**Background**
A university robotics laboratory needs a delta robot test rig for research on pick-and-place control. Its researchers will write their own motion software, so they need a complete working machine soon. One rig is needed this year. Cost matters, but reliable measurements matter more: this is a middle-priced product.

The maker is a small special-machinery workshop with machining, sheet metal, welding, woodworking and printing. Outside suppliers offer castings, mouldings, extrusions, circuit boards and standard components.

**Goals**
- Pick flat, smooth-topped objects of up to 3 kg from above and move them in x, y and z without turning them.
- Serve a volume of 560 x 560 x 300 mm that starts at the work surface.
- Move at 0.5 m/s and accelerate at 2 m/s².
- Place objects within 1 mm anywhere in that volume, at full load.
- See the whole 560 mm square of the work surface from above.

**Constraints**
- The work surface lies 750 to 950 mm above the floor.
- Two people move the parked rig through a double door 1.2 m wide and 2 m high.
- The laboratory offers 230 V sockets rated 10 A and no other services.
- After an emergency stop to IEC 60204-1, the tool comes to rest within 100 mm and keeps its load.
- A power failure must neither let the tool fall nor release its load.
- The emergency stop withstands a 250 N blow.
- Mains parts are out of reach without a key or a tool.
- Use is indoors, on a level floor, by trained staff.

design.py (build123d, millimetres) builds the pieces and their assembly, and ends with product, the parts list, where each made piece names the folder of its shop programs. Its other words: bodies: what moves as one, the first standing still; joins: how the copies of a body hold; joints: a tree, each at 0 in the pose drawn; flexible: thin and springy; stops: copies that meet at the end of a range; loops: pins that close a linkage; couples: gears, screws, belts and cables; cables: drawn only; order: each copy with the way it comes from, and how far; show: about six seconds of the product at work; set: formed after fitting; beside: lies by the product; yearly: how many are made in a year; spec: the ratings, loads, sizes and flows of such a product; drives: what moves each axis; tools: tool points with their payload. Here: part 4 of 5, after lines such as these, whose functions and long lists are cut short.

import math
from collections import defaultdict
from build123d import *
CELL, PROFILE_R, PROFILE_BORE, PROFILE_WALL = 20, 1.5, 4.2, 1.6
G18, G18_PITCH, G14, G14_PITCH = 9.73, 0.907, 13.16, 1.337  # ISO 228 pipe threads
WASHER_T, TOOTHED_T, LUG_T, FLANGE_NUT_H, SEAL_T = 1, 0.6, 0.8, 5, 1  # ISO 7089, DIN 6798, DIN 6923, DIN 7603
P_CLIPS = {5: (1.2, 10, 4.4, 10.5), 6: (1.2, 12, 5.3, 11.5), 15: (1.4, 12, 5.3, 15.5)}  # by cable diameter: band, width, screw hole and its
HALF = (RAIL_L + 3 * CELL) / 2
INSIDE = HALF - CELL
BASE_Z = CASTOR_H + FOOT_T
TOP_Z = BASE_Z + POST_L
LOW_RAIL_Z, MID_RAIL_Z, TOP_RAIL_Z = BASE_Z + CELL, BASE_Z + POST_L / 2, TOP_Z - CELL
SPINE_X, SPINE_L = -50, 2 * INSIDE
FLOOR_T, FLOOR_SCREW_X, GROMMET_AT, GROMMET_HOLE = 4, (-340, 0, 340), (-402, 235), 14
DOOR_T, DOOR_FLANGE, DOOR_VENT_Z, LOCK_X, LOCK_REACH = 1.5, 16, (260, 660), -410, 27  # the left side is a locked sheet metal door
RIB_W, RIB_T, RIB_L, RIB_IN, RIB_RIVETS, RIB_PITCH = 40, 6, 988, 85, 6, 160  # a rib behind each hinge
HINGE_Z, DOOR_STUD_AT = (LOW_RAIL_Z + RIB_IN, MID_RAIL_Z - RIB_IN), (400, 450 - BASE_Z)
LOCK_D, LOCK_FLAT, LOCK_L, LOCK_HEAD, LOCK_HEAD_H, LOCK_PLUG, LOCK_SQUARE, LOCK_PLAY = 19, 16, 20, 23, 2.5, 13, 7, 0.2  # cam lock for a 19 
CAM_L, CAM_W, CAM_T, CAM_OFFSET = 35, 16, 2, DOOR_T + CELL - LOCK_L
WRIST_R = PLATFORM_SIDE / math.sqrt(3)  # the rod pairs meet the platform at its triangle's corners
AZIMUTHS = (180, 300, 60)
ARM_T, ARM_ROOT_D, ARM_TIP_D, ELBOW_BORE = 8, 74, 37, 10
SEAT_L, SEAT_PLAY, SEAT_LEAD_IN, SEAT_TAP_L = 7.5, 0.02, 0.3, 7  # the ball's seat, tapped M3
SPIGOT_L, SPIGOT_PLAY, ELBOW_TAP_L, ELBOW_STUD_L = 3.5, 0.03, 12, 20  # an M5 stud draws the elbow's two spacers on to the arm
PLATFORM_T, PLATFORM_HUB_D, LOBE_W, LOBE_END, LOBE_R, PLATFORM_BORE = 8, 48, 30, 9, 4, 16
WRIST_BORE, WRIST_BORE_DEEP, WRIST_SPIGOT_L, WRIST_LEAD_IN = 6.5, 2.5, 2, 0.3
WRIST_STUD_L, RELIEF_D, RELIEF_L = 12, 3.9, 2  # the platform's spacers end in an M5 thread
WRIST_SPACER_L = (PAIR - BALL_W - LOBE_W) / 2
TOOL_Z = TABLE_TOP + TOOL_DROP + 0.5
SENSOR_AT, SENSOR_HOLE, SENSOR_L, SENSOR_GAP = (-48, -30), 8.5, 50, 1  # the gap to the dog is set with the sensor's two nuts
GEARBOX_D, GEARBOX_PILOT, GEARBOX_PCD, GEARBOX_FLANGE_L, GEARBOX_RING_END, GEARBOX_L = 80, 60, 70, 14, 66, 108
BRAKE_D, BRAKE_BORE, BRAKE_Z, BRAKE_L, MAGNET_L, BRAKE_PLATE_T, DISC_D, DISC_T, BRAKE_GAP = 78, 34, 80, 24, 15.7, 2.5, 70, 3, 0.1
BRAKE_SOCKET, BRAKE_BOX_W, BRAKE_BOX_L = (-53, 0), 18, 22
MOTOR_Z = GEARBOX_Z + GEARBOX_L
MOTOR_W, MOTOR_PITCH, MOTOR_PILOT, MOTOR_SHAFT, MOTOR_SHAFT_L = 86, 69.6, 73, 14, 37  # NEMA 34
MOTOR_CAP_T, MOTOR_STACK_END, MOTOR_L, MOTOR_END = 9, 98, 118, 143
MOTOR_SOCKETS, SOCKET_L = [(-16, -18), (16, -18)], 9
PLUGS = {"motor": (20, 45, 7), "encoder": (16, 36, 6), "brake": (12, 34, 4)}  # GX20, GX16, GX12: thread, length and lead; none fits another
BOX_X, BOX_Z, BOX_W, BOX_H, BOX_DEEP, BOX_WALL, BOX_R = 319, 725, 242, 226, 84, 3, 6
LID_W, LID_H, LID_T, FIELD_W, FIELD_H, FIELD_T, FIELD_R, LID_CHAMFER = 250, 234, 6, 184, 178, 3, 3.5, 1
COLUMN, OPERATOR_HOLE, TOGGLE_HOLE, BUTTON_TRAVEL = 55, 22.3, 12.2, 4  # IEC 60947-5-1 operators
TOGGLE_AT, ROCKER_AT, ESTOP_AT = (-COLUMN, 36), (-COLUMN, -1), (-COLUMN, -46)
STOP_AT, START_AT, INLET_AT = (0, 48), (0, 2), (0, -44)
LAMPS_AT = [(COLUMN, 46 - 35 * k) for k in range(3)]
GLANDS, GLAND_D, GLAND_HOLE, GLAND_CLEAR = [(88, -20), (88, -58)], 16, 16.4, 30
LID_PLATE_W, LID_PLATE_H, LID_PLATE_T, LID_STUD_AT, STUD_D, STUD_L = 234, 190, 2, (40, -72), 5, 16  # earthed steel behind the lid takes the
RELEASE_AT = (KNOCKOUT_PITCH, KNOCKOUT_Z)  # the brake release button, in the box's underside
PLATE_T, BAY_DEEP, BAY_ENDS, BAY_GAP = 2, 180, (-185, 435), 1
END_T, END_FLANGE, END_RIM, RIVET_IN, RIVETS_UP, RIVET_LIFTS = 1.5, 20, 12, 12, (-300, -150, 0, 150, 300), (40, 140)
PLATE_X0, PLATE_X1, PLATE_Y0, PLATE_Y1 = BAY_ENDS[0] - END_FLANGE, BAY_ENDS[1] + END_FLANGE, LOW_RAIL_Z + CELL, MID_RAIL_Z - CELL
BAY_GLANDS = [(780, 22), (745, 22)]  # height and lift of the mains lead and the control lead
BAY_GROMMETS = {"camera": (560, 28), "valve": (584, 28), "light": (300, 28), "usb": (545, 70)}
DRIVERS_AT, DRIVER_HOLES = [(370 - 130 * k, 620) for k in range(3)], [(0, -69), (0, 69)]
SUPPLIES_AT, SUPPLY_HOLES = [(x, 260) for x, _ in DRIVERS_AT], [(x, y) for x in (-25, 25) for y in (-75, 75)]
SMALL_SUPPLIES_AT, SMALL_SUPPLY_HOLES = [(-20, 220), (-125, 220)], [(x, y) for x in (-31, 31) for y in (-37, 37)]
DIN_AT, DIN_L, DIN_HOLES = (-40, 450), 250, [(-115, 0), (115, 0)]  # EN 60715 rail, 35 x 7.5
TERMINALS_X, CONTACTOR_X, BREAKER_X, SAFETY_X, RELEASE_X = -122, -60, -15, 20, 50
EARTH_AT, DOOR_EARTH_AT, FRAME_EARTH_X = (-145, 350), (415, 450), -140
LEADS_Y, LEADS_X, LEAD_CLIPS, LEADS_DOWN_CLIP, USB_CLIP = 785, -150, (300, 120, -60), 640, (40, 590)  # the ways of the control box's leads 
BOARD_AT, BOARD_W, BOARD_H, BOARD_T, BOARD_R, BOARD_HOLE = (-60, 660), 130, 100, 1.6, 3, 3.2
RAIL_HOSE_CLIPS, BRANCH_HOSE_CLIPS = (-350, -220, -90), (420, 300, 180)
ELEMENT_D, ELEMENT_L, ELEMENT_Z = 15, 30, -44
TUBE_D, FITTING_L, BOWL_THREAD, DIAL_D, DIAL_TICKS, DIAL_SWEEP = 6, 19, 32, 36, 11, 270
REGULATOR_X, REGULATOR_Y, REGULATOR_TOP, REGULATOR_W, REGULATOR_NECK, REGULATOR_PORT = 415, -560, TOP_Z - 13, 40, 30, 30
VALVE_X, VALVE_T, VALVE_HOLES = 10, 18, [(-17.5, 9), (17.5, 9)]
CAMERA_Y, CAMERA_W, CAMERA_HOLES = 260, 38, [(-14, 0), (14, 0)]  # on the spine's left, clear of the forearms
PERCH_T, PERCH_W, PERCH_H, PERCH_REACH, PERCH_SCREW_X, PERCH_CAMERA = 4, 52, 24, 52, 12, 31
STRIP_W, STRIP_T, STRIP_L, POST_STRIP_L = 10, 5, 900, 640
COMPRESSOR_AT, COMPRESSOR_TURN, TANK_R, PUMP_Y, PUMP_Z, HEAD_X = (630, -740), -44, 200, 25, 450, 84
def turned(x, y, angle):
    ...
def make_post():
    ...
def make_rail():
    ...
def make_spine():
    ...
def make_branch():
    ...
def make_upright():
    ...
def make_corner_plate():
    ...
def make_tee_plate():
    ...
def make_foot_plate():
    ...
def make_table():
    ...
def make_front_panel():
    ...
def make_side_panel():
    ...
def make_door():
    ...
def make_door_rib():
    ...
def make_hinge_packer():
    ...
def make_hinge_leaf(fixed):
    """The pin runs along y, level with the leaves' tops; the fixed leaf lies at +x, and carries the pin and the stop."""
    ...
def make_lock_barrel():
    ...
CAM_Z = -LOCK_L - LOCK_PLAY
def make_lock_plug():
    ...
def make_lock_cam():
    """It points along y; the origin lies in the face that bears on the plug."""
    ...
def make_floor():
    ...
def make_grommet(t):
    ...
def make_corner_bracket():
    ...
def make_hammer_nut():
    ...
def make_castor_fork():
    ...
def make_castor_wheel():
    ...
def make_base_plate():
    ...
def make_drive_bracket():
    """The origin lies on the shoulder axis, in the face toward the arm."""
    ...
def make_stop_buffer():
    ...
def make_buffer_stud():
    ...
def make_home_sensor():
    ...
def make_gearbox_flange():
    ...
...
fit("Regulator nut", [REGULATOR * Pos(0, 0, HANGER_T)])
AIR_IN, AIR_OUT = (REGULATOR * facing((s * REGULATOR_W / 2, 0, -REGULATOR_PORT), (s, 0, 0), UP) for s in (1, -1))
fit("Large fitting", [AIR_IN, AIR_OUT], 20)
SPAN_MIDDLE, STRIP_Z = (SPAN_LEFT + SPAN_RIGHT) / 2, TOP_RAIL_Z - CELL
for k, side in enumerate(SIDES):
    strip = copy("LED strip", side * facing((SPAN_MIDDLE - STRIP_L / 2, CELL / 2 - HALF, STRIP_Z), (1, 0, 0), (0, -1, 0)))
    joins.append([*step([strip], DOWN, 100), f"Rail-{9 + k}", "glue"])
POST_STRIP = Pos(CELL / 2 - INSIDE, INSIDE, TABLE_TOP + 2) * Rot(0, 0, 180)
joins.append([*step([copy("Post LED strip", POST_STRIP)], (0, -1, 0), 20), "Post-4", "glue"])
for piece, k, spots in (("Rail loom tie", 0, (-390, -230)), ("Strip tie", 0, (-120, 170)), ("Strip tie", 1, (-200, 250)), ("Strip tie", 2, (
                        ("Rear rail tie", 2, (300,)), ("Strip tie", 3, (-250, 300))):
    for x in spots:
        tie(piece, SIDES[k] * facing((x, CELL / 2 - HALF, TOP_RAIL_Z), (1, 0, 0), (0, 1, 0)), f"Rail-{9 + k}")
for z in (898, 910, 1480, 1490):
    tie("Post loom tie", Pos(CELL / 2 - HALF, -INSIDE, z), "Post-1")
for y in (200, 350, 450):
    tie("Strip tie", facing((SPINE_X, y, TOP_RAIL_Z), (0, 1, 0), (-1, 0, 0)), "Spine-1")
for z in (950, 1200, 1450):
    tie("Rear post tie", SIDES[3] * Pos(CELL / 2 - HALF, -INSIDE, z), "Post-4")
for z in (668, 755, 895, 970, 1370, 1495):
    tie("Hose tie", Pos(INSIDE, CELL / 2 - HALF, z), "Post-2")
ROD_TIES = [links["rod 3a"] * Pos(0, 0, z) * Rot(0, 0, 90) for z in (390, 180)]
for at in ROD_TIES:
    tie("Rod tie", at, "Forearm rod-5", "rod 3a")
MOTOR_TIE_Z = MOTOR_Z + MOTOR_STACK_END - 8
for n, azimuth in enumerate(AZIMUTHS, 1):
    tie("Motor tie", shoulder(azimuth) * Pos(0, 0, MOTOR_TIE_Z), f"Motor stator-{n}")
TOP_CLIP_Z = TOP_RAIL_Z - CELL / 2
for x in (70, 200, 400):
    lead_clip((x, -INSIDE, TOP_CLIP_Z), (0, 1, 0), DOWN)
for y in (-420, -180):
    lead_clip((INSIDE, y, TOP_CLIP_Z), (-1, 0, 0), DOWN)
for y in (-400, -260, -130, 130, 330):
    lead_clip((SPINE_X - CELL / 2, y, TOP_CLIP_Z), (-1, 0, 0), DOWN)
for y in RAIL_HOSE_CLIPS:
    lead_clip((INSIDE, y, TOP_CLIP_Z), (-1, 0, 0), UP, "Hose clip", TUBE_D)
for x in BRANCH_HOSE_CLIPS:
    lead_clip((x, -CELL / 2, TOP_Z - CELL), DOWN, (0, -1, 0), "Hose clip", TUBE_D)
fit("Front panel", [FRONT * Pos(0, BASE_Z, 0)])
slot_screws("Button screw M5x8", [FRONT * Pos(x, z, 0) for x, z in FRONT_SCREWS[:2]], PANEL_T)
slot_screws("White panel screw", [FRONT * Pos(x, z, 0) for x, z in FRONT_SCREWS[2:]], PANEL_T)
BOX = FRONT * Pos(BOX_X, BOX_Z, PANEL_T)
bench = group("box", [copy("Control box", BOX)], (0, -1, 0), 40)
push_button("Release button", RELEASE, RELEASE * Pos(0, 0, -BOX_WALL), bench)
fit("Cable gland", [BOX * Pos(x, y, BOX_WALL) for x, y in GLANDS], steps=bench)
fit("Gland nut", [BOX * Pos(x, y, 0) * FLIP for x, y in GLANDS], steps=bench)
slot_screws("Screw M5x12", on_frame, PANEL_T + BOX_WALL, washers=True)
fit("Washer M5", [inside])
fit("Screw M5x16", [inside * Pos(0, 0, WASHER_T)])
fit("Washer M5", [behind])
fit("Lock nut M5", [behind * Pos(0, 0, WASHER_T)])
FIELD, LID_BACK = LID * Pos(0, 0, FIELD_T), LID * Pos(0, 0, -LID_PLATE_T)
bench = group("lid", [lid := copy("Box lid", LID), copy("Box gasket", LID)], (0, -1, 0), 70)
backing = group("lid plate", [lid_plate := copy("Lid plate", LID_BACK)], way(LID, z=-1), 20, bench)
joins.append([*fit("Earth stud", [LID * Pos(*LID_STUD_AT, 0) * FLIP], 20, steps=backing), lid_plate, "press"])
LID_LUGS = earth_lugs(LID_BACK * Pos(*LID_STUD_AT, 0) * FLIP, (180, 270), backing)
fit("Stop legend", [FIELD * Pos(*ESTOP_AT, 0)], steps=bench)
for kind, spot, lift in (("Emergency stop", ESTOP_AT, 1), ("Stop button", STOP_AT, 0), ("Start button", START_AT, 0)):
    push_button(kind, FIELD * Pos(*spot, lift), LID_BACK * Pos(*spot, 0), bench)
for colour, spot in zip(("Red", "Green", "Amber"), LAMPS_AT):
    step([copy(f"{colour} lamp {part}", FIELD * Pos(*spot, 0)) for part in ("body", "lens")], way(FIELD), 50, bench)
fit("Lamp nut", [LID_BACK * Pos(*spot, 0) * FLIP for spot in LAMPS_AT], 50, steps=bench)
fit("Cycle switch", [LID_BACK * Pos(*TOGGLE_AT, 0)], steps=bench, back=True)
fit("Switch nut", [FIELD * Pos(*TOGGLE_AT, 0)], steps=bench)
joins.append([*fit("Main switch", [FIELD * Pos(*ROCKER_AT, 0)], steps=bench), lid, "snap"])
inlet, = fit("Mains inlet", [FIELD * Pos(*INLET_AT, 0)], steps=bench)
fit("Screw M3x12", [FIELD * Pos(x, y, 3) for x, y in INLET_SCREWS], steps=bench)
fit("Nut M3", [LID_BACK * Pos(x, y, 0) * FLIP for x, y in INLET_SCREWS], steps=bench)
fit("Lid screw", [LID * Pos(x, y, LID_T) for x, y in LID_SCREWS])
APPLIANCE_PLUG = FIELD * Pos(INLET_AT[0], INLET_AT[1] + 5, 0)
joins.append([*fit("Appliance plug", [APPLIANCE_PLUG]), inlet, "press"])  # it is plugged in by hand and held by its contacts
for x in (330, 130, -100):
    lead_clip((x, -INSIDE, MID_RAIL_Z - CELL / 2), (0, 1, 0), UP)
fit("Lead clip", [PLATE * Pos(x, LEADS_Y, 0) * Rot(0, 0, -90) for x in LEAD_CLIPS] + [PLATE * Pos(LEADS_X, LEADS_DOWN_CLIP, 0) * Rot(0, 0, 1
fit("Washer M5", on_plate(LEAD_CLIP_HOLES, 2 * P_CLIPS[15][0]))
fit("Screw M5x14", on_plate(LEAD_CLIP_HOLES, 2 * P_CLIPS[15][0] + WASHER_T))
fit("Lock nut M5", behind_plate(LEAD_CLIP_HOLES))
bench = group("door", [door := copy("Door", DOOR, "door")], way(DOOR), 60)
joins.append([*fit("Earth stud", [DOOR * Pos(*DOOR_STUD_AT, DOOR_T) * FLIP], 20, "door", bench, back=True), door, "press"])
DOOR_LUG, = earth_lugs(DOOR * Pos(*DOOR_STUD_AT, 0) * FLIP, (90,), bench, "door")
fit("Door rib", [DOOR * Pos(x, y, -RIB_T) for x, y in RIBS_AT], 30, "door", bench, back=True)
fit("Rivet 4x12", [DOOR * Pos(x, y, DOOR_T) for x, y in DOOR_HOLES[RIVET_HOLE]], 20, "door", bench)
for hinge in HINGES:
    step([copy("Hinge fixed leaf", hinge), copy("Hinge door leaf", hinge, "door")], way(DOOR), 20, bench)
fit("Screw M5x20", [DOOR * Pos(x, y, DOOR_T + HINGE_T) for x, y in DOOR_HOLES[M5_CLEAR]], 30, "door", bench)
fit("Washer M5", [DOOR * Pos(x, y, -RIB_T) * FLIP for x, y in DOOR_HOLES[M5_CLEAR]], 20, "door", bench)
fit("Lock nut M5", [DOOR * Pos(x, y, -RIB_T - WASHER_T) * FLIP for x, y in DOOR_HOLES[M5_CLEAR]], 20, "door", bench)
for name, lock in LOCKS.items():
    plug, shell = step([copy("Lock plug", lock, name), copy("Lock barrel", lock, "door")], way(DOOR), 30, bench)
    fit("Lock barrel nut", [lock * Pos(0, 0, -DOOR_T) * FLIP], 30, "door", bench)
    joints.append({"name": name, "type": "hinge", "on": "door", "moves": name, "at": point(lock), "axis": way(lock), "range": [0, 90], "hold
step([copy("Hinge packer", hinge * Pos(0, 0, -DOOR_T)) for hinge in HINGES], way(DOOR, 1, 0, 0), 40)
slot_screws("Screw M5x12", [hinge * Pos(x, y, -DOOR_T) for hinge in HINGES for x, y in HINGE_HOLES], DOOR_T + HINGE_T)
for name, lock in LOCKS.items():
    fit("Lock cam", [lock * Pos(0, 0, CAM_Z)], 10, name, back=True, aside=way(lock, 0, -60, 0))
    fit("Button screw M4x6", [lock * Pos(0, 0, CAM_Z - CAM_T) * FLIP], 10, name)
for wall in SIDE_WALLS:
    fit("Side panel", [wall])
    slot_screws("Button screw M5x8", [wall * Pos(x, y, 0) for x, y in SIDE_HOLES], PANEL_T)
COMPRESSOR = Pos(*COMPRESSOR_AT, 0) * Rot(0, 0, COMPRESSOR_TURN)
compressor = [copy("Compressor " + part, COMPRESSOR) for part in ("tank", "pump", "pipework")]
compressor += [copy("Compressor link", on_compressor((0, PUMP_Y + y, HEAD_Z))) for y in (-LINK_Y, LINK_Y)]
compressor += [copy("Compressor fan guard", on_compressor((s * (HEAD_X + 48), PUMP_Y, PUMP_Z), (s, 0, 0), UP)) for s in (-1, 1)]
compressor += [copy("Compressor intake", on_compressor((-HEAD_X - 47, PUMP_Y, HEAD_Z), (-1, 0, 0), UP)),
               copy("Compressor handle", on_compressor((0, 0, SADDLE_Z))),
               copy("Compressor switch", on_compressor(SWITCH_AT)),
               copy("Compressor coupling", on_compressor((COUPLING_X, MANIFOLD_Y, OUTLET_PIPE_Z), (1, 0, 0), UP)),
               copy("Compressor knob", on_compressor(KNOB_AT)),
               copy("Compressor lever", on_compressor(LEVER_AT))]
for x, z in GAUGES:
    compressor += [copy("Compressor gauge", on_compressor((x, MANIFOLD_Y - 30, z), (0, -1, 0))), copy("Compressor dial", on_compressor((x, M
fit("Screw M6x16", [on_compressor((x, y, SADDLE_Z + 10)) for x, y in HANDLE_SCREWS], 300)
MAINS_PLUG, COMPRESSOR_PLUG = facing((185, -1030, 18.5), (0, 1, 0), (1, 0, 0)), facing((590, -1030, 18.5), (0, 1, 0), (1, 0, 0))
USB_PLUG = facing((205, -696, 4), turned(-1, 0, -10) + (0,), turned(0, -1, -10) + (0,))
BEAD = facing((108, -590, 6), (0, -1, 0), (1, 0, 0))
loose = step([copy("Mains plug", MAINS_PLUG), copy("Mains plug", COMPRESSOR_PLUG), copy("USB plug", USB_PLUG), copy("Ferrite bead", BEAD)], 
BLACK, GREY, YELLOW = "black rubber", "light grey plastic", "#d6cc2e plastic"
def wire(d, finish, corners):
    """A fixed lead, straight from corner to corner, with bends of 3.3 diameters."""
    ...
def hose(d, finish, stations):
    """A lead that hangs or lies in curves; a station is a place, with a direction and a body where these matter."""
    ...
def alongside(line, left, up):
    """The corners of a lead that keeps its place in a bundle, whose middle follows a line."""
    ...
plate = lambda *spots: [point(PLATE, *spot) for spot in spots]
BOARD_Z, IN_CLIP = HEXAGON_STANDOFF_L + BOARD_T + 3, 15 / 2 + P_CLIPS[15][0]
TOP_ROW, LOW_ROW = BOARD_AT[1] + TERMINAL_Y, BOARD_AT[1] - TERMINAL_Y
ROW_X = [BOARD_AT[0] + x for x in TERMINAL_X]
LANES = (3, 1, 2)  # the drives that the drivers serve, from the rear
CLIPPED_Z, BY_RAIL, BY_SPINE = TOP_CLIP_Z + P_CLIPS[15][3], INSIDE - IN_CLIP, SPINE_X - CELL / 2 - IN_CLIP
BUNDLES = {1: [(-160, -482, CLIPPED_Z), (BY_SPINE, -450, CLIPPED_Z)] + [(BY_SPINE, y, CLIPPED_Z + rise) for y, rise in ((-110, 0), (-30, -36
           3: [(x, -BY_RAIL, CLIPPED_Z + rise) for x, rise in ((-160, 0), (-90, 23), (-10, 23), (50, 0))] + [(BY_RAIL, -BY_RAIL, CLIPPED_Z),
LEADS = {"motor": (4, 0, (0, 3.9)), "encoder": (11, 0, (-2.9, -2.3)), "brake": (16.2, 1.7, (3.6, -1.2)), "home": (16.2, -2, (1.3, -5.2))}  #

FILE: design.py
for lane, n in enumerate(LANES):
    axis, (driver_x, _) = shoulder(AZIMUTHS[n - 1]), DRIVERS_AT[2 - lane]
    for layer, (kind, (out, across, in_clip)) in enumerate(LEADS.items()):
        x, y, z = out - INSIDE, 4.5 - INSIDE + 8 * lane + across, TOP_Z - 7 - out
        d, level, lift = LEAD_DS[kind], LEAD_LEVELS[kind], LANE_LIFTS[lane]
        if kind == "home":
            outlet, above, low = ROW_X[3] + 4 - 4 * lane, TOP_ROW + 52, 48 - 4 * lane
            start = plate((outlet, TOP_ROW, BOARD_Z), (outlet, TOP_ROW + 20, BOARD_Z), (outlet, above, low), (320 + 6 * lane, above, low), (400 + 6 * lane, level, lift))
            last = [(-MOTOR_W / 2 - 2, -5, MOTOR_TIE_Z - 12), (*SENSOR_AT, MOTOR_Z + 20), (*SENSOR_AT, SENSOR_GAP - ARM_T / 2 + SENSOR_L)]
        else:
            length = PLUGS[kind][1]
            start = plate((driver_x, level, DRIVER_TOP), (driver_x, level, lift))
            if kind == "brake":
                last = [(-MOTOR_W / 2 - 2.2, -1, MOTOR_TIE_Z - 12), (*BRAKE_SOCKET, MOTOR_Z + length + 10), (*BRAKE_SOCKET, MOTOR_Z + length - 6)]
            else:
                last = [(*MOTOR_SOCKETS[layer], MOTOR_Z + MOTOR_END + length - 6)]
        end = [point(axis, *spot) for spot in [(*last[0][:2], MOTOR_Z + MOTOR_END + 88 + 6 * layer), *last]]
        if n == 2:
            top = [(-345 + 7 * layer, y, z), (end[0][0] - 15, end[0][1] - 70, end[0][2] - 55)]
        else:
            top = [(-205, y, z), *alongside(BUNDLES[n], *in_clip)]
            top += [(top[-1][0] - 6, end[0][1], top[-1][2])] * (n == 1)
        wire(d, BLACK, [*start, *plate((PLATE_X1 + 5 - 3 * lane, level, lift)), (x, y, level - 16 + 8 * lane), (x, y, z), *top, *end])

# Electrics plate
SUPPLY_END, SMALL_END, DIN_Y = SUPPLIES_AT[0][1] + 105.5, SMALL_SUPPLIES_AT[0][1] + 47.5, DIN_AT[1]
for k, (x, y) in enumerate(DRIVERS_AT):
    plug = y + DRIVER_PLUGS["supply"]
    wire(6, "red plastic", plate((x + 20, SUPPLY_END, 14), (x + 20, 470, 14), (x, 520, DRIVER_TOP + 25), (x, plug, DRIVER_TOP + 25), (x, plug, DRIVER_TOP)))
    plug, level, outlet = y + DRIVER_PLUGS["signal"], TOP_ROW + 18 + 10 * k, ROW_X[LANES[2 - k] - 1]
    wire(5, GREY, plate((outlet, TOP_ROW, BOARD_Z), (outlet, level, BOARD_Z), (outlet + 40, level, DRIVER_TOP + 45 - 10 * k), (x, plug, DRIVER_TOP + 45 - 10 * k), (x, plug, DRIVER_TOP)))
    wire(5, BLACK, plate((CONTACTOR_X, DIN_Y + 40, 14 + 7 * k), (CONTACTOR_X, DIN_Y + 62, 14 + 7 * k), (x - 28, DIN_Y + 62, 14 + 7 * k), (x - 28, SUPPLY_END + 40, 14), (x - 28, SUPPLY_END, 14)))
# RUN and the release relay's three cores go from brake plug to brake plug
RUN_X, BRAKE_Y = TERMINALS_X + 33, LEAD_LEVELS["brake"]
for d, finish, y, lead_in in ((3, "orange plastic", BRAKE_Y + 7, [(RUN_X, DIN_Y + 25, 24), (RUN_X, DIN_Y + 90, 24)]), (4, "violet plastic", BRAKE_Y - 7, [(RELEASE_X, DIN_Y + 39, 38), (RELEASE_X, DIN_Y + 80, 38)])):
    lift, first = DRIVER_TOP + 4 * d, DRIVERS_AT[2][0] - 3
    wire(d, finish, plate(*lead_in, (RELEASE_X + 5 * d - 20, y, lift), (first, y, lift), (first, y, DRIVER_TOP)))
    for (far, _), (near, _) in zip(DRIVERS_AT, DRIVERS_AT[1:]):
        wire(d, finish, plate((near + 3, y, DRIVER_TOP), (near + 3, y, lift), (far - 3, y, lift), (far - 3, y, DRIVER_TOP)))
wire(5, BLACK, plate((BREAKER_X - 9, DIN_Y - 40, 35), (BREAKER_X - 9, DIN_Y - 60, 35), (CONTACTOR_X, DIN_Y - 60, 35), (CONTACTOR_X, DIN_Y - 40, 35)))
for k, (x, _) in enumerate(SMALL_SUPPLIES_AT):
    wire(5, BLACK, plate((BREAKER_X + 9 - 6 * k, DIN_Y - 40, 14), (BREAKER_X + 9 - 6 * k, DIN_Y - 70, 14), (x + 14, SMALL_END + 30, 14), (x + 14, SMALL_END, 14)))
wire(4, "red plastic", plate((SMALL_SUPPLIES_AT[0][0] - 14, SMALL_END, 14), (SMALL_SUPPLIES_AT[0][0] - 14, SMALL_END + 25, 14), (TERMINALS_X + 10, DIN_Y - 60, 24), (TERMINALS_X + 10, DIN_Y - 25, 24)))
# Terminals to safety relay: supply, both channels, READY and RUN. To the contactor: start and release, through its NC contacts, and on to the two relays
wire(6, "blue plastic", plate((TERMINALS_X + 31, DIN_Y - 25, 26), (TERMINALS_X + 31, DIN_Y - 100, 26), (SAFETY_X, DIN_Y - 100, 40), (SAFETY_X, DIN_Y - 49, 40)))
wire(4, "blue plastic", plate((TERMINALS_X + 22, DIN_Y - 25, 16), (TERMINALS_X + 22, DIN_Y - 58, 16), (CONTACTOR_X - 12, DIN_Y - 58, 16), (CONTACTOR_X - 12, DIN_Y - 40, 16)))
wire(4, "blue plastic", plate((CONTACTOR_X + 12, DIN_Y + 40, 52), (CONTACTOR_X + 12, DIN_Y + 66, 52), (SAFETY_X, DIN_Y + 66, 52), (SAFETY_X, DIN_Y + 49, 52)))  # coil and start
wire(4, "blue plastic", plate((CONTACTOR_X + 12, DIN_Y - 40, 50), (CONTACTOR_X + 12, DIN_Y - 66, 50), (RELEASE_X, DIN_Y - 66, 50), (RELEASE_X, DIN_Y - 39, 40)))  # release, 24 V and 0 V
wire(6, BLACK, plate((TERMINALS_X - 17, DIN_Y + 25, 25), (TERMINALS_X - 17, DIN_Y + 70, 40), (BREAKER_X, DIN_Y + 70, 40), (BREAKER_X, DIN_Y + 40, 40)))
for k in (0, 1):  # supply of the board; panel signals, READY and RUN
    x = TERMINALS_X + 10 + 14 * k
    wire(4, ("red plastic", GREY)[k], plate((x, DIN_Y + 25, 16), (x, DIN_Y + 75, 16), (ROW_X[k], LOW_ROW - 40, BOARD_Z), (ROW_X[k], LOW_ROW, BOARD_Z)))
EARTH = "#8fbf2a plastic"
crimp = lambda lug, out=0: point(lug, 18 + out, 0, 2.5)
MAINS_X = TERMINALS_X - 27
wire(3, EARTH, [*plate((MAINS_X, DIN_Y + 30, 22), (MAINS_X - 26, DIN_Y + 30, 22), (MAINS_X - 26, DIN_Y - 35, 22), (EARTH_AT[0], DIN_Y - 50, 10)), crimp(LUGS[1], 15), crimp(LUGS[1])])
LINK_X, LINK_LIFT = BAY_ENDS[0] + 5, 150
wire(3, EARTH, [crimp(FRAME_LUG), crimp(FRAME_LUG, 16), *plate((LINK_X, HINGE_Z[1] + RIB_W, LINK_LIFT), (LINK_X, EARTH_AT[1], LINK_LIFT), (LINK_X, EARTH_AT[1], FLANGE_NUT_H + 2.5)), crimp(LUGS[0])])
hose(3, EARTH, [(crimp(STRAP_LUG), UP), (point(PLATE, DOOR_EARTH_AT[0], 490, 40),), (point(PLATE, 410, 430, 90),), (point(PLATE, 400, 300, 135),), (crimp(DOOR_LUG, 20), UP, "door"), (crimp(DOOR_LUG), UP, "door")])  # the door's strap hangs in a loop
for k, (x, y) in enumerate([(x - 12, SUPPLY_END) for x, _ in SUPPLIES_AT] + [(x, SMALL_END) for x, _ in SMALL_SUPPLIES_AT]):
    block_x, lift = TERMINALS_X - 2 - 4 * k, 48 + 5 * k
    wire(3, EARTH, plate((block_x, DIN_Y - 25, 14), (block_x, DIN_Y - 45, 14), (block_x, DIN_Y - 45, lift), (x, y + 20, lift), (x, y + 20, 14), (x, y, 14)))

# Control box to terminal blocks by a three-core mains lead and a twelve-core lead, side by side in their clips.
# Each makes a loop round the top of the box, so that the lid comes 200 mm off with its wiring on.
in_box = lambda *spots: [point(BOX, *spot) for spot in spots]
MAINS_TAB, FIELD_Z, CONTACTS_Z = (ROCKER_AT[0] - 10, ROCKER_AT[1] + 5.5), BOX_DEEP + FIELD_T, -FIELD_T - LID_PLATE_T - 44
MAINS_LOOP = in_box((*MAINS_TAB, FIELD_Z - 29), (*MAINS_TAB, 28), (MAINS_TAB[0], 80, 36), (GLANDS[0][0], 80, 50), (*GLANDS[0], 50))
CONTROL_LOOP = in_box((ESTOP_AT[0] - 14, ESTOP_AT[1], 46), (-100, ESTOP_AT[1], 46), (-100, 92, 62), (98, 92, 62), (*GLANDS[1], 62))
for finish, loop, s, gland, to_x in ((BLACK, MAINS_LOOP, 1, BAY_GLANDS[0], MAINS_X), (GREY, CONTROL_LOOP, -1, BAY_GLANDS[1], TERMINALS_X - 1)):
    (x, _, low), behind_y, across, down = loop[-1], -480 - 8 * s, LEADS_Y + 3.6 * s, LEADS_X - 3.6 * s
    z = MID_RAIL_Z - CELL / 2 - P_CLIPS[15][3] + 3.6 * s
    wire(7, finish, [*loop, (x, behind_y, low), (x, behind_y, z), (355, -BY_RAIL, z), (-170, -BY_RAIL, z), (-290, -BY_RAIL, gland[0]),
                     *plate((BY_RAIL, *gland), (BAY_ENDS[1] - 30, *gland), (LEAD_CLIPS[0] + 25, across, IN_CLIP), (down, across, IN_CLIP), (down, 580, IN_CLIP), (to_x, DIN_Y + 70, 22), (to_x, DIN_Y + 25, 22))])
BEHIND = {"inlet": (INLET_AT[0] - 3.5, INLET_AT[1] + 5, -32), "main": (ROCKER_AT[0] + 10, ROCKER_AT[1] - 5.5, -29), "emergency": (ESTOP_AT[0] + 9, ESTOP_AT[1] - 9, CONTACTS_Z),
          "stop": (*STOP_AT, CONTACTS_Z), "start": (*START_AT, CONTACTS_Z), "cycle": (*TOGGLE_AT, -31 - LID_PLATE_T), **{colour: (*spot, -42) for colour, spot in zip(("red", "green", "amber"), LAMPS_AT)}}
for d, finish, a, b, level in ((5, BLACK, "inlet", "main", -52), (4, GREY, "emergency", "stop", -76), (4, GREY, "stop", "start", -64), (4, GREY, "stop", "cycle", -68),
                               (4, GREY, "emergency", "amber", -70), (4, GREY, "amber", "green", -58), (4, GREY, "green", "red", -62)):
    wire(d, finish, [point(FIELD, *spot) for spot in (BEHIND[a], (*BEHIND[a][:2], level), (*BEHIND[b][:2], level), BEHIND[b])])
release_x, release_y, release_z = RELEASE_AT[0], BOX_WALL + 44 - BOX_H / 2, RELEASE_AT[1] - 6  # the release button's two cores make a loop of their own to the control lead's end
wire(4, GREY, in_box((release_x, release_y, release_z), (release_x, -46, release_z), (70, -30, 14), (70, 70, 14), (-90, 70, 14), (-90, -36, 14), (-62, -36, 14), (-62, -36, FIELD_Z + CONTACTS_Z)))
EARTH_PIN = (INLET_AT[0] + 7, INLET_AT[1] + 5)
wire(3, EARTH, [*in_box((*EARTH_PIN, FIELD_Z - 32), (*EARTH_PIN, 42), (EARTH_PIN[0], LID_STUD_AT[1], 42)), crimp(LID_LUGS[0], 15), crimp(LID_LUGS[0])])
wire(3, EARTH, [crimp(LID_LUGS[1]), crimp(LID_LUGS[1], 12), *in_box((30, -42, 30), (-20, -20, 26), (*MAINS_TAB, 48))])  # the mains lead's earth core, from the end of its sheath

# Camera and valve leads, tied under the spine, along the rear rail and down the rear left post; the valve's four cores also serve the vacuum switch
for k, head in enumerate(([*(point(PERCH, CAMERA_W / 2 + out, PERCH_CAMERA, -6) for out in (0, 16)), (SPINE_X - 2.5, CAMERA_Y + 55, STRIP_Z - 2.5)],
                          [point(VALVE, 62, 27, VALVE_T / 2), point(VALVE, 100, 27, VALVE_T / 2), point(VALVE, 100, -40, VALVE_T + 7), (SPINE_X + 2.5, 70, STRIP_Z - 13), (SPINE_X + 2.5, 120, STRIP_Z - 2.5)])):
    x, y, z, (level, lift), inlet_x = 17.5 - INSIDE, INSIDE - 6.8 + 4.4 * k, head[-1][2], BAY_GROMMETS[("camera", "valve")[k]], ROW_X[3 - k]
    wire(4, GREY, [*head, (head[-1][0], y, z), (x, y, z), (x, y, level), *plate((PLATE_X0 - 10, level, lift), (inlet_x, level, lift), (inlet_x, LOW_ROW - 8, BOARD_Z), (inlet_x, LOW_ROW, BOARD_Z))])
wire(3, GREY, [point(EJECTOR, -16, 0, VACUUM_SWITCH[-1]), point(EJECTOR, -16, 0, 50), point(VALVE, 47, 63.5, VALVE_T / 2), point(VALVE, 47, 38, VALVE_T / 2)])

# The light's leads
feed = point(POST_STRIP, 0, STRIP_T / 2, 0)
(level, lift), x = BAY_GROMMETS["light"], SMALL_SUPPLIES_AT[1][0] - 14
wire(4, "white plastic", [*plate((x, SMALL_END, 14), (x, level, 14), (BAY_ENDS[0] + 10, level, lift), (PLATE_X0 - 10, level, lift)), (feed[0], feed[1], level), feed])
TAP_X, TAP_Y, TAP_Z = STRIP_L / 2 - 10, CELL / 2 + STRIP_W / 2 - HALF, STRIP_Z - STRIP_T / 2
for side, after in zip(SIDES, SIDES[1:]):
    a, b = point(side, SPAN_MIDDLE + TAP_X, TAP_Y, TAP_Z), point(after, SPAN_MIDDLE - TAP_X, TAP_Y, TAP_Z)
    wire(4, "white plastic", [a, point(side, SPAN_MIDDLE + TAP_X, SPAN_MIDDLE - TAP_X, TAP_Z), b])
head, tap = point(POST_STRIP, 0, STRIP_T / 2, POST_STRIP_L), point(SIDES[2], SPAN_MIDDLE + TAP_X - 20, TAP_Y, TAP_Z)
wire(4, "white plastic", [head, (head[0], head[1], head[2] + 14), (head[0] + 20, 480, head[2] + 14), (tap[0], 480, TAP_Z), tap])

# Leads on the floor
hose(7, BLACK, [(point(APPLIANCE_PLUG, z=36), (0, -1, 0)), (point(APPLIANCE_PLUG, z=46), (0, -1, 0)), ((318, -700, 640), DOWN), ((305, -707, 560),), ((298, -725, 395),), ((264, -760, 254),),
                ((249, -790, 143),), ((221, -835, 51),), ((200, -912, 4), (-0.2, -1, 0)), (point(MAINS_PLUG, z=50), (0, -1, 0)), (point(MAINS_PLUG, z=37), (0, -1, 0))])
hose(7, BLACK, [(point(COMPRESSOR, -88, MANIFOLD_Y, 440), way(COMPRESSOR, -1, 0, 0)), (point(COMPRESSOR, -140, -140, 360),), (point(COMPRESSOR, -185, -121, 220), DOWN), (point(COMPRESSOR, -190, -90, 90),),
                ((490, -690, 4), (1, -0.8, 0)), ((575, -820, 4),), (point(COMPRESSOR_PLUG, z=60), (0, -1, 0)), (point(COMPRESSOR_PLUG, z=37), (0, -1, 0))])
usb = point(PLATE, BOARD_AT[0] + BOARD_W / 2, BOARD_AT[1], BOARD_Z)
clipped = [(point(PLATE, USB_CLIP[0], USB_CLIP[1] + y, 5 / 2 + P_CLIPS[5][0]), DOWN) for y in (12, -8)]
clipped += [(point(PLATE, x, *BAY_GROMMETS["usb"]), (0, 1, 0)) for x in (-10, PLATE_X0 + 10)] + [((*GROMMET_AT, BAY_GROMMETS["usb"][0] - 50), DOWN)]
hose(5, "#24506e plastic", [(usb, (0, -1, 0)), *clipped, *[((*GROMMET_AT, z), DOWN) for z in (BASE_Z + 20, BASE_Z - 15)], ((-370, 160, 2.6), (0.4, -1, 0)), ((-130, -300, 2.6),), ((-78, -465, 2.6),), ((-62, -575, 2.6),), ((20, -668, 2.6),),
                              ((115, -682, 2.6),), ((156, -596, 2.6),), ((104, -474, 2.6),), ((120, -410, 2.6),), ((160, -430, 4),), ((128, -490, 7.8),),
                              (point(BEAD, z=-3), way(BEAD)), (point(BEAD, z=27), way(BEAD)), ((132, -668, 7.8),),
                              (point(USB_PLUG, z=40), way(USB_PLUG, z=-1)), (point(USB_PLUG, z=28), way(USB_PLUG, z=-1))])

# Air: compressor, regulator, valve; vacuum: ejector, cup
HOSE_X, HOSE_Y = INSIDE - CELL / 2, -HALF - TUBE_D / 2 - 0.3
socket = lambda at, body="frame": [(point(at, z=FITTING_L + 4), way(at, z=-1), body), (point(at, z=2.5), way(at, z=-1), body)]
hose(TUBE_D, YELLOW, [(point(COMPRESSOR, OUTLET_X, MANIFOLD_Y, OUTLET_Z - 16), UP), (point(COMPRESSOR, OUTLET_X, MANIFOLD_Y, OUTLET_Z + 10), UP), (point(COMPRESSOR, 185, -80, 630),),
                      (point(COMPRESSOR, 95, -8, 668),), (point(COMPRESSOR, 20, 45, 652),), (point(COMPRESSOR, -25, 100, 570),), (point(COMPRESSOR, -90, 106, 530),), (point(COMPRESSOR, -190, 75, 545),), ((HOSE_X + 3, HOSE_Y - 8, 630),), ((HOSE_X, HOSE_Y, 665), UP),
                      ((478, -528, 715),), ((476, -502, 780), UP), ((476, -502, 855), UP), ((482, -532, 915),), ((HOSE_X, HOSE_Y, 965), UP), ((HOSE_X, HOSE_Y, 1375), UP),
                      ((HOSE_X, HOSE_Y, 1497), UP), ((HOSE_X - 8, -548, 1522),), *socket(AIR_IN)])
# From the regulator's loop the tube is clipped along the right rail and under the branch
HOSE_OFF, HOSE_ASIDE = TUBE_D / 2 + P_CLIPS[TUBE_D][0], P_CLIPS[TUBE_D][3]
by_rail = [((INSIDE - HOSE_OFF, y, TOP_CLIP_Z - HOSE_ASIDE), (0, 1, 0)) for y in (RAIL_HOSE_CLIPS[0] - 10, RAIL_HOSE_CLIPS[-1] + 10)]
by_branch = [((x, HOSE_ASIDE - CELL / 2, TOP_Z - CELL - HOSE_OFF), (-1, 0, 0)) for x in (BRANCH_HOSE_CLIPS[0] + 10, BRANCH_HOSE_CLIPS[-1] - 10)]
hose(TUBE_D, YELLOW, [(point(AIR_OUT, z=2.5), way(AIR_OUT)), (point(AIR_OUT, z=FITTING_L + 4), way(AIR_OUT)), ((345, -532, 1512),), ((385, -500, 1497),), ((475, -440, 1516),), *by_rail, *by_branch,
                      ((100, 45, 1546),), ((40, 75, 1541), (-1, 0, 0)), *socket(VALVE_INLET)])
port = lambda x: point(EJECTOR, x, 0, EJECTOR_PORT[1])
hose(TUBE_D, YELLOW, [(port(6.5), way(EJECTOR, 1, 0, 0)), (port(EJECTOR_PORT[0] + 3), way(EJECTOR, 1, 0, 0)), ((-78, -38, 1455), DOWN), ((24, -40, 1360), (1, 0, 0)), ((100, -50, 1440),), ((150, -40, 1440),),
                      ((235, 90, 1330), None, "rod 3a"), *[(point(at, TUBE_D + 1.5), way(at, z=-1), "rod 3a") for at in ROD_TIES],
                      ((150, 25, 990), None, "rod 3a"), (point(CUP_FITTING, 55, -20, 85), None, "platform"), *socket(CUP_FITTING, "platform")])

# ---------------------------------------------------------------- assembly

def copies(piece, shape):
    return [at * shape for at in places[piece]]


if __name__ == "__main__":
    assembly = Compound(children=[
        *copies("Post", make_post()),  # Post
        *copies("Rail", make_rail()),  # Rail
        *copies("Spine", make_spine()),  # Spine
        *copies("Branch", make_branch()),  # Branch
        *copies("Upright", make_upright()),  # Upright
        *copies("Corner plate", make_corner_plate()),  # Corner plate
        *copies("Tee plate", make_tee_plate()),  # Tee plate
        *copies("Foot plate", make_foot_plate()),  # Foot plate
        *copies("Table", make_table()),  # Table
        *copies("Front panel", make_front_panel()),  # Front panel
        *copies("Side panel", make_side_panel()),  # Side panel
        *copies("Door", make_door()),  # Door
        *copies("Door rib", make_door_rib()),  # Door rib
        *copies("Hinge packer", make_hinge_packer()),  # Hinge packer
        *copies("Floor", make_floor()),  # Floor
        *copies("Base plate", make_base_plate()),  # Base plate
        *copies("Drive bracket", make_drive_bracket()),  # Drive bracket
        *copies("Arm hub", make_arm_hub()),  # Arm hub
        *copies("End washer", make_end_washer()),  # End washer
        *copies("Upper arm", make_upper_arm()),  # Upper arm
        *copies("Stop dog", make_stop_dog()),  # Stop dog
        *copies("Elbow spacer", make_elbow_spacer()),  # Elbow spacer
        *copies("Platform spacer", make_platform_spacer()),  # Platform spacer
        *copies("Ball collar", make_ball_collar()),  # Ball collar
        *copies("Forearm rod", make_forearm_rod()),  # Forearm rod
        *copies("Platform", make_platform()),  # Platform
        *copies("Cup flange", make_cup_flange()),  # Cup flange
        *copies("Valve plate", make_valve_plate()),  # Valve plate
        *copies("Regulator bracket", make_regulator_bracket()),  # Regulator bracket
        *copies("Camera bracket", make_camera_bracket()),  # Camera bracket
        *copies("Control box", make_control_box()),  # Control box
        *copies("Box lid", make_box_lid()),  # Box lid
        *copies("Box gasket", make_box_gasket()),  # Box gasket
        *copies("Lid plate", make_lid_plate()),  # Lid plate
        *copies("Electrics plate", make_electrics_plate()),  # Electrics plate
        *copies("Front end wall", make_front_end_wall()),  # Front end wall
        *copies("Rear end wall", make_rear_end_wall()),  # Rear end wall
        *copies("Controller board", make_controller_board()),  # Controller board
        *copies("Corner bracket", make_corner_bracket()),  # Corner bracket
        *copies("Hammer nut", make_hammer_nut()),  # Hammer nut
        *copies("Castor fork", make_castor_fork()),  # Castor fork
        *copies("Castor wheel", make_castor_wheel()),  # Castor wheel
        *copies("Hinge fixed leaf", make_hinge_leaf(True)),  # Hinge fixed leaf
        *copies("Hinge door leaf", make_hinge_leaf(False)),  # Hinge door leaf
        *copies("Lock barrel", make_lock_barrel()),  # Lock barrel
        *copies("Lock plug", make_lock_plug()),  # Lock plug
        *copies("Lock cam", make_lock_cam()),  # Lock cam
        *copies("Lock barrel nut", make_thin_nut(LOCK_D, 22, 3)),  # Lock barrel nut
        *copies("Grommet", make_grommet(FLOOR_T)),  # Grommet
        *copies("Wall grommet", make_grommet(END_T)),  # Wall grommet
        *copies("Entry plate", make_entry_plate()),  # Entry plate
        *copies("Stop buffer", make_stop_buffer()),  # Stop buffer
        *copies("Buffer stud", make_buffer_stud()),  # Buffer stud
        *copies("Gearbox flange", make_gearbox_flange()),  # Gearbox flange
        *copies("Gearbox ring gear", make_gearbox_ring()),  # Gearbox ring gear
        *copies("Gearbox adapter", make_gearbox_adapter()),  # Gearbox adapter
        *copies("Planet carrier", make_planet_carrier()),  # Planet carrier
        *copies("Planet gear", make_ring(8, 21.2, 18)),  # Planet gear
        *copies("Sun gear", make_sun_gear()),  # Sun gear
        *copies("Output bearing outer ring", make_ring(27.1, 42, 12)),  # Output bearing outer ring
        *copies("Output bearing inner ring", make_ring(20, 27, 12)),  # Output bearing inner ring
        *copies("Input bearing outer ring", make_ring(32.1, 47, 12)),  # Input bearing outer ring
        *copies("Input bearing inner ring", make_ring(25, 32, 12)),  # Input bearing inner ring
        *copies("Brake magnet", make_ring(BRAKE_BORE, BRAKE_D, MAGNET_L)),  # Brake magnet
        *copies("Brake plate", make_ring(BRAKE_BORE, BRAKE_D, BRAKE_PLATE_T)),  # Brake plate
        *copies("Brake disc", make_ring(30, DISC_D, DISC_T)),  # Brake disc
        *copies("Motor front cap", make_motor_front_cap()),  # Motor front cap
        *copies("Motor stator", make_motor_stator()),  # Motor stator
        *copies("Motor winding", make_motor_winding()),  # Motor winding
        *copies("Motor rear cap", make_motor_rear_cap()),  # Motor rear cap
        *copies("Encoder cover", make_encoder_cover()),  # Encoder cover
        *copies("Motor encoder", make_ring(8.5, 46, 14)),  # Motor encoder
        *copies("Motor rotor", make_motor_rotor()),  # Motor rotor
        *copies("Motor bearing outer ring", make_ring(24.5, 40, 12)),  # Motor bearing outer ring
        *copies("Motor bearing inner ring", make_ring(17, 24.4, 12)),  # Motor bearing inner ring
        *copies("Motor plug", make_round_plug("motor")),  # Motor plug
        *copies("Encoder plug", make_round_plug("encoder")),  # Encoder plug
        *copies("Brake plug", make_round_plug("brake")),  # Brake plug
        *copies("Key", make_parallel_key_key()),  # Key
        *copies("Home sensor", make_home_sensor()),  # Home sensor
        *copies("Sensor nut", make_thin_nut(8, 13, 4)),  # Sensor nut
        *copies("Rod end", make_rod_end_female_body()),  # Rod end
        *copies("Rod end ball", make_rod_end_female_ball()),  # Rod end ball
        *copies("Cup stem", make_vacuum_cup_fitting()),  # Cup stem
        *copies("Suction cup", make_vacuum_cup_cup()),  # Suction cup
        *copies("Sealing ring", make_ring(10.2, 13.5, SEAL_T)),  # Sealing ring
        *copies("Small fitting", make_push_in_fitting(G18, 13)),  # Small fitting
        *copies("Large fitting", make_push_in_fitting(G14, 16)),  # Large fitting
        *copies("Regulator", make_regulator()),  # Regulator
        *copies("Regulator nut", make_regulator_nut()),  # Regulator nut
        *copies("Filter bowl", make_filter_bowl()),  # Filter bowl
        *copies("Filter element", make_filter_element()),  # Filter element
        *copies("Regulator dial", make_dial()),  # Regulator dial
        *copies("Valve body", make_valve_body()),  # Valve body
        *copies("Valve coil", make_valve_coil()),  # Valve coil
        *copies("Silencer", make_silencer()),  # Silencer
        *copies("Vacuum ejector", make_ejector()),  # Vacuum ejector
        *copies("Camera", make_camera()),  # Camera
        *copies("LED strip", make_led_strip(STRIP_L)),  # LED strip
        *copies("Post LED strip", make_led_strip(POST_STRIP_L)),  # Post LED strip
        *copies("Strip tie", make_tie(TIES["Strip tie"])),  # Strip tie
        *copies("Rail loom tie", make_tie(TIES["Rail loom tie"])),  # Rail loom tie
        *copies("Post loom tie", make_tie(TIES["Post loom tie"])),  # Post loom tie
        *copies("Rear rail tie", make_tie(TIES["Rear rail tie"])),  # Rear rail tie
        *copies("Rear post tie", make_tie(TIES["Rear post tie"])),  # Rear post tie
        *copies("Hose tie", make_tie(TIES["Hose tie"])),  # Hose tie
        *copies("Motor tie", make_tie(TIES["Motor tie"])),  # Motor tie
        *copies("Rod tie", make_rod_tie()),  # Rod tie
        *copies("Lead clip", make_p_clip(15)),  # Lead clip
        *copies("USB clip", make_p_clip(5)),  # USB clip
        *copies("Hose clip", make_p_clip(TUBE_D)),  # Hose clip
        *copies("Stop legend", make_ring(OPERATOR_HOLE, 56, 1)),  # Stop legend
        *copies("Emergency stop bezel", make_bezel()),  # Emergency stop bezel
        *copies("Emergency stop cap", make_mushroom()),  # Emergency stop cap
        *copies("Emergency stop contacts", make_contact_block()),  # Emergency stop contacts
        *copies("Stop button bezel", make_bezel()),  # Stop button bezel
        *copies("Stop button cap", make_button_cap()),  # Stop button cap
        *copies("Stop button contacts", make_contact_block()),  # Stop button contacts
        *copies("Start button bezel", make_bezel()),  # Start button bezel
        *copies("Start button cap", make_button_cap()),  # Start button cap
        *copies("Start button contacts", make_contact_block()),  # Start button contacts
        *copies("Release button bezel", make_bezel()),  # Release button bezel
        *copies("Release button cap", make_button_cap()),  # Release button cap
        *copies("Release button contacts", make_contact_block()),  # Release button contacts
        *copies("Red lamp body", make_lamp_body()),  # Red lamp body
        *copies("Red lamp lens", make_lamp_lens()),  # Red lamp lens
        *copies("Green lamp body", make_lamp_body()),  # Green lamp body
        *copies("Green lamp lens", make_lamp_lens()),  # Green lamp lens
        *copies("Amber lamp body", make_lamp_body()),  # Amber lamp body
        *copies("Amber lamp lens", make_lamp_lens()),  # Amber lamp lens
        *copies("Lamp nut", make_ring(22, 29, 5)),  # Lamp nut
        *copies("Cycle switch", make_toggle_switch()),  # Cycle switch
        *copies("Switch nut", make_thin_nut(12, 14, 2.5)),  # Switch nut
        *copies("Main switch", make_main_switch()),  # Main switch
        *copies("Mains inlet", make_mains_inlet()),  # Mains inlet
        *copies("Appliance plug", make_appliance_plug()),  # Appliance plug
        *copies("Mains plug", make_mains_plug()),  # Mains plug
        *copies("USB plug", make_usb_plug()),  # USB plug
        *copies("Ferrite bead", make_ring(5.1, 12, 24)),  # Ferrite bead
        *copies("Cable gland", make_gland()),  # Cable gland
        *copies("Gland nut", make_thin_nut(GLAND_D, 22, 5)),  # Gland nut
        *copies("Stepper driver", make_driver()),  # Stepper driver
        *copies("Drive supply", make_supply(115, 215, SUPPLY_HOLES, 4, 4, 9)),  # Drive supply
        *copies("Control supply", make_supply(97, 99, SMALL_SUPPLY_HOLES, 3, 4, 5)),  # Control supply
        *copies("Light supply", make_supply(82, 99, SMALL_SUPPLY_HOLES, 3, 4, 5)),  # Light supply
        *copies("Mounting rail", make_din_rail()),  # Mounting rail
        *copies("Circuit breaker", make_rail_device(36, 80, 72, 2)),  # Circuit breaker
        *copies("Contactor", make_rail_device(45, 80, 86, 4)),  # Contactor
        *copies("Safety relay", make_rail_device(22.5, 98, 120, 4)),  # Safety relay
        *copies("Release relay", make_rail_device(27, 78, 70, 4)),  # Release relay
        *copies("Terminal blocks", make_rail_device(72, 50, 46, 12)),  # Terminal blocks
        *copies("Earth terminal", make_ring_terminal()),  # Earth terminal
        *copies("Earth stud", make_earth_stud()),  # Earth stud
        *copies("Standoff", make_hexagon_standoff_standoff()),  # Standoff
        *copies("Compressor tank", make_compressor_tank()),  # Compressor tank
        *copies("Compressor pump", make_compressor_pump()),  # Compressor pump
        *copies("Compressor pipework", make_compressor_pipework()),  # Compressor pipework
        *copies("Compressor link", make_compressor_link()),  # Compressor link
        *copies("Compressor fan guard", make_fan_guard()),  # Compressor fan guard
        *copies("Compressor intake", make_intake_filter()),  # Compressor intake
        *copies("Compressor handle", make_compressor_handle()),  # Compressor handle
        *copies("Compressor switch", make_pressure_switch()),  # Compressor switch
        *copies("Compressor coupling", make_air_coupling()),  # Compressor coupling
        *copies("Compressor knob", make_compressor_knob()),  # Compressor knob
        *copies("Compressor lever", make_valve_lever()),  # Compressor lever
        *copies("Compressor gauge", make_gauge_case()),  # Compressor gauge
        *copies("Compressor dial", make_dial()),  # Compressor dial
        *copies("Screw M3x5", make_cap_screw(3, 5)),  # Screw M3x5
        *copies("Screw M3x6", make_cap_screw(3, 6)),  # Screw M3x6
        *copies("Screw M3x8", make_cap_screw(3, 8)),  # Screw M3x8
        *copies("Screw M3x10", make_cap_screw(3, 10)),  # Screw M3x10
        *copies("Screw M3x12", make_cap_screw(3, 12)),  # Screw M3x12
        *copies("Screw M3x25", make_cap_screw(3, 25)),  # Screw M3x25
        *copies("Screw M4x16", make_cap_screw(4, 16)),  # Screw M4x16
        *copies("Screw M5x6", make_cap_screw(5, 6)),  # Screw M5x6
        *copies("Screw M5x8", make_cap_screw(5, 8)),  # Screw M5x8
        *copies("Screw M5x10", make_cap_screw(5, 10)),  # Screw M5x10
        *copies("Screw M5x12", make_cap_screw(5, 12)),  # Screw M5x12
        *copies("Screw M5x14", make_cap_screw(5, 14)),  # Screw M5x14
        *copies("Screw M5x16", make_cap_screw(5, 16)),  # Screw M5x16
        *copies("Screw M5x20", make_cap_screw(5, 20)),  # Screw M5x20
        *copies("Screw M6x8", make_cap_screw(6, 8)),  # Screw M6x8
        *copies("Screw M6x14", make_cap_screw(6, 14)),  # Screw M6x14
        *copies("Screw M6x16", make_cap_screw(6, 16)),  # Screw M6x16
        *copies("Screw M6x20", make_cap_screw(6, 20)),  # Screw M6x20
        *copies("Button screw M4x5", make_button_screw(4, 5)),  # Button screw M4x5
        *copies("Button screw M4x6", make_button_screw(4, 6)),  # Button screw M4x6
        *copies("Button screw M4x8", make_button_screw(4, 8)),  # Button screw M4x8
        *copies("Button screw M5x8", make_button_screw(5, 8)),  # Button screw M5x8
        *copies("White panel screw", make_button_screw(5, 8)),  # White panel screw
        *copies("Table screw", make_tapping_screw(4.2, 13)),  # Table screw
        *copies("Lid screw", make_tapping_screw(4.2, 19)),  # Lid screw
        *copies("Set screw M5x6", make_set_screw(5, 6)),  # Set screw M5x6
        *copies("Set screw M5x20", make_set_screw(5, ELBOW_STUD_L)),  # Set screw M5x20
        *copies("Rivet 4x8", make_blind_rivet(PLATE_T + END_T)),  # Rivet 4x8
        *copies("Rivet 4x12", make_blind_rivet(DOOR_T + RIB_T)),  # Rivet 4x12
        *copies("Lock nut M5", make_lock_nut()),  # Lock nut M5
        *copies("Flange nut M5", make_flange_nut()),  # Flange nut M5
        *copies("Clinch nut M4", make_clinch_nut()),  # Clinch nut M4
        *copies("Washer M5", make_ring(5.3, 10, WASHER_T)),  # Washer M5
        *copies("Toothed washer", make_ring(5.3, 10, TOOTHED_T)),  # Toothed washer
        *copies("Jam nut", make_thin_nut(5, 8, 2.5)),  # Jam nut
        *copies("Nut M3", make_thin_nut(3, 5.5, 2.4)),  # Nut M3
        *copies("Dowel", make_dowel()),  # Dowel
    ])


# ---------------------------------------------------------------- product

def made(folder, material, finish):
    return {"folder": folder, "material": material, "finish": finish}


def bought(name, material, finish, grams, threads=()):
    return {"bought": name, "material": material, "finish": finish, "grams": grams} | ({"threads": list(threads)} if threads else {})


def thread(male, d, pitch, start, end):
    return {"male": male, "d": d, "pitch": pitch, "from": list(start), "to": list(end)}


def tapped(d, pitch, z0, z1, at=(0, 0)):
    return thread(False, d, pitch, (*at, z0), (*at, z1))


def threaded(d, pitch, z0, z1, at=(0, 0)):
    return thread(True, d, pitch, (*at, z0), (*at, z1))


def go(x, y, lift, seconds):
    """A move of the cup to x, y, so far above the table."""
    return {"move": {f"shoulder {n}": round(arm_angle(azimuth, (x, y, TOOL_Z + lift)) - angle, 2) for n, (azimuth, angle) in enumerate(zip(AZIMUTHS, POSE), 1)}, "seconds": seconds}


MOTOR = "closed-loop NEMA 34 stepper motor, 86 x 118, keyed shaft 14, 8.5 N m, 6 A, 48 V, with 1000-line encoder"
GEARBOX = "planetary gearbox 80, 5:1, for NEMA 34, keyed shaft 16, 50 N m, with spring-applied input brake, 6 N m, 24 V DC 12 W, with varistor S10K30 across its coil"
ROD_END = "female rod end M5, right-hand, bore 5, 5.3 kN"
CASTOR = "swivel castor with a pedal brake on wheel and swivel, red 50 mm polyamide wheel, holes 48 x 48, 70 high, 50 kg"
HINGE = "die-cast hinge 40 x 40 for profile 20, holes 25 x 25, with a stop at 110 degrees"
LOCK = "cam lock 19 x 20, quarter turn, keyed alike"
BUFFER = "polyurethane rubber buffer 20 x 10, 95 Shore A, with stud M6 x 8"
BOX_LID = "lid of the moulded enclosure 250 x 234 x 90, ABS V0, with foamed-in gasket, holes cut by its maker"
CUP = "vacuum suction cup 50 mm, flat, nitrile, G1/8 male, 66 N at 60 kPa, 88 N at 80 kPa"
FILTER_REGULATOR = "air filter-regulator G1/4 with gauge, 0 to 10 bar"
SOLENOID_VALVE = "pneumatic solenoid valve 3/2, G1/8, 24 V DC 3 W, open at rest"
ESTOP = "latching emergency stop switch, insulated plastic bezel, for a 22 mm hole, 40 mm mushroom, 2 NC, 10 A"
STOP_BUTTON, START_BUTTON = (f"panel push button switch, insulated plastic bezel, for a 22 mm hole, {contacts}, 10 A" for contacts in ("2 NC", "1 NO"))
AIR_COMPRESSOR = "oil-free twin-head air compressor, 230 V 750 W, 8 bar, on a 30 litre tank"
REGULATOR_THREADS = [threaded(REGULATOR_NECK, 1.5, 0, 9), tapped(BOWL_THREAD, 1.5, -52, ELEMENT_Z), tapped(6, 1, ELEMENT_Z, ELEMENT_Z + 6)] + [thread(False, G14, G14_PITCH, (s * REGULATOR_W / 2, 0, -REGULATOR_PORT), (s * (REGULATOR_W / 2 - 8), 0, -REGULATOR_PORT)) for s in (-1, 1)]
SADDLE_THREADS = [tapped(d, pitch, SADDLE_Z, SADDLE_Z - SADDLE_T, p) for d, pitch, holes in ((8, 1.25, PUMP_STUDS), (6, 1, HANDLE_SCREWS)) for p in holes]
TANK_THREADS = SADDLE_THREADS + [tapped(G14, G14_PITCH, MANIFOLD_Z, MANIFOLD_Z - 10, p) for p in TANK_PORTS]
PUMP_THREADS = [threaded(8, 1.25, SADDLE_Z, SADDLE_Z - SADDLE_T, p) for p in PUMP_STUDS] + [thread(False, G14, G14_PITCH, (-HEAD_X - 47, PUMP_Y, HEAD_Z), (-HEAD_X - 39, PUMP_Y, HEAD_Z))]
PIPE_THREADS = [threaded(G14, G14_PITCH, MANIFOLD_Z, MANIFOLD_Z - 9, p) for p in TANK_PORTS] + [threaded(G14, G14_PITCH, SWITCH_AT[2], SWITCH_AT[2] + 6, SWITCH_AT[:2])]
PIPE_THREADS += [thread(True, G18, G18_PITCH, (x, MANIFOLD_Y - 30, z), (x, MANIFOLD_Y - 36, z)) for x, z in GAUGES]

PIPE_THREADS += [thread(True, G14, G14_PITCH, *[(COUPLING_X + x, MANIFOLD_Y, OUTLET_PIPE_Z) for x in (0, 8)])]
VALVE_THREADS = [thread(False, G18, G18_PITCH, (x, s * 13.5, VALVE_T / 2), (x, s * 5.5, VALVE_T / 2)) for x, s in ((0, 1), (-8, -1), (8, -1))]
ADAPTER_THREADS = [tapped(6, 1, GEARBOX_L, GEARBOX_L - 15, p) for p in MOTOR_HOLES] + [threaded(PLUGS["brake"][0], 1, GEARBOX_L, GEARBOX_L + SOCKET_L, BRAKE_SOCKET)]
COVER_THREADS = [threaded(d, 1, MOTOR_END, MOTOR_END + SOCKET_L, p) for (d, *_), p in zip(PLUGS.values(), MOTOR_SOCKETS)]
LOBE_THREADS = [thread(False, 5, 0.8, *[(*turned(WRIST_R, s * (LOBE_W / 2 - WRIST_BORE_DEEP), a), PLATFORM_T / 2) for s in (-1, 1)]) for a in AZIMUTHS]
WRIST_SPACER_THREADS = [threaded(5, 0.8, -WRIST_STUD_L, -WRIST_SPIGOT_L - RELIEF_L), tapped(3, 0.5, WRIST_SPACER_L + SEAT_L, WRIST_SPACER_L + SEAT_L - SEAT_TAP_L)]
PLUG_THREADS = {kind: [tapped(d, 1, 0, SOCKET_L - 2)] for kind, (d, *_) in PLUGS.items()}

product = {
    "name": "Rotary delta robot test rig",
    "yearly": 1,
    "pieces": {
        "Post": made("post", "aluminium 6063-T6", "aluminium"),
        "Rail": made("rail", "aluminium 6063-T6", "aluminium"),
        "Spine": made("spine", "aluminium 6063-T6", "aluminium"),
        "Branch": made("branch", "aluminium 6063-T6", "aluminium"),
        "Upright": made("upright", "aluminium 6063-T6", "aluminium"),
        "Corner plate": made("corner_plate", "aluminium 6061-T6", "#74777c anodised aluminium"),
        "Tee plate": made("tee_plate", "aluminium 6061-T6", "#74777c anodised aluminium"),
        "Foot plate": made("foot_plate", "mild steel S235", "zinc steel"),
        "Table": made("table", "plywood", "white paint"),
        "Front panel": made("front_panel", "acrylic", "#ececf2 plastic"),
        "Side panel": made("side_panel", "acrylic", "#ececf2 plastic"),
        "Door": made("door", "aluminium 5052-H32", "#ececf2 paint"),
        "Door rib": made("door_rib", "aluminium 6063-T6", "aluminium"),
        "Hinge packer": made("hinge_packer", "aluminium 5052-H32", "aluminium"),
        "Floor": made("floor", "plywood", "white paint"),
        "Base plate": made("base_plate", "aluminium 6061-T6", "aluminium"),
        "Drive bracket": made("drive_bracket", "mild steel S235", "dark grey paint"),
        "Arm hub": made("arm_hub", "steel C45", "blackened steel"),
        "End washer": made("end_washer", "steel C45", "blackened steel"),
        "Upper arm": made("upper_arm", "aluminium 6061-T6", "aluminium"),
        "Stop dog": made("stop_dog", "mild steel S235", "zinc steel"),
        "Elbow spacer": made("elbow_spacer", "stainless steel 303", "stainless steel"),
        "Platform spacer": made("platform_spacer", "stainless steel 303", "stainless steel") | {"threads": WRIST_SPACER_THREADS},
        "Ball collar": made("ball_collar", "stainless steel 303", "stainless steel"),
        "Forearm rod": made("forearm_rod", "stainless steel 304", "stainless steel"),
        "Platform": made("platform", "aluminium 6061-T6", "aluminium") | {"threads": LOBE_THREADS},
        "Cup flange": made("cup_flange", "aluminium 6061-T6", "aluminium"),
        "Valve plate": made("valve_plate", "aluminium 6061-T6", "aluminium"),
        "Regulator bracket": made("regulator_bracket", "mild steel S235", "black paint"),
        "Camera bracket": made("camera_bracket", "PETG", "dark grey plastic"),
        "Lid plate": made("lid_plate", "galvanised steel DX51D", "zinc steel"),
        "Electrics plate": made("electrics_plate", "aluminium 5052-H32", "aluminium"),
        "Front end wall": made("front_end_wall", "aluminium 5052-H32", "aluminium"),
        "Rear end wall": made("rear_end_wall", "aluminium 5052-H32", "aluminium"),
        "Controller board": made("controller_board", "FR4", "green"),
        "Control box": bought("base of the moulded enclosure 250 x 234 x 90, ABS V0, IK08, with knock-outs, holes cut by its maker", "abs", "#c9cbc4 plastic", 440),
        "Box lid": bought(BOX_LID, "abs", "#b9bbb4 plastic", 240),
        "Box gasket": bought(BOX_LID, "foam", "dark grey rubber", 1.5),
        "Corner bracket": bought("cast corner bracket 28 x 28 for profile 20", "aluminium", "aluminium", 11),
        "Hammer nut": bought("hammer nut with holding leaf for profile 20, slot 6, M5, steel", "mild steel", "zinc steel", 1, [tapped(5, 0.8, 1.3, -3.1)]),
        "Castor fork": bought(CASTOR, "zinc steel", "zinc steel", 223),
        "Castor wheel": bought(CASTOR, "pa6", "#c8401e plastic", 26),
        "Hinge fixed leaf": bought(HINGE, "zinc", "black paint", 28),
        "Hinge door leaf": bought(HINGE, "zinc", "black paint", 22),
        "Lock barrel": bought(LOCK, "zinc", "chrome", 21, [threaded(LOCK_D, 1, 0, -LOCK_L)]),
        "Lock plug": bought(LOCK, "zinc", "chrome", 18, [tapped(4, 0.7, CAM_Z - CAM_T + 0.2, CAM_Z + 5)]),
        "Lock cam": bought("cam 35, offset 1.5, square hole 7", "zinc steel", "zinc steel", 11),
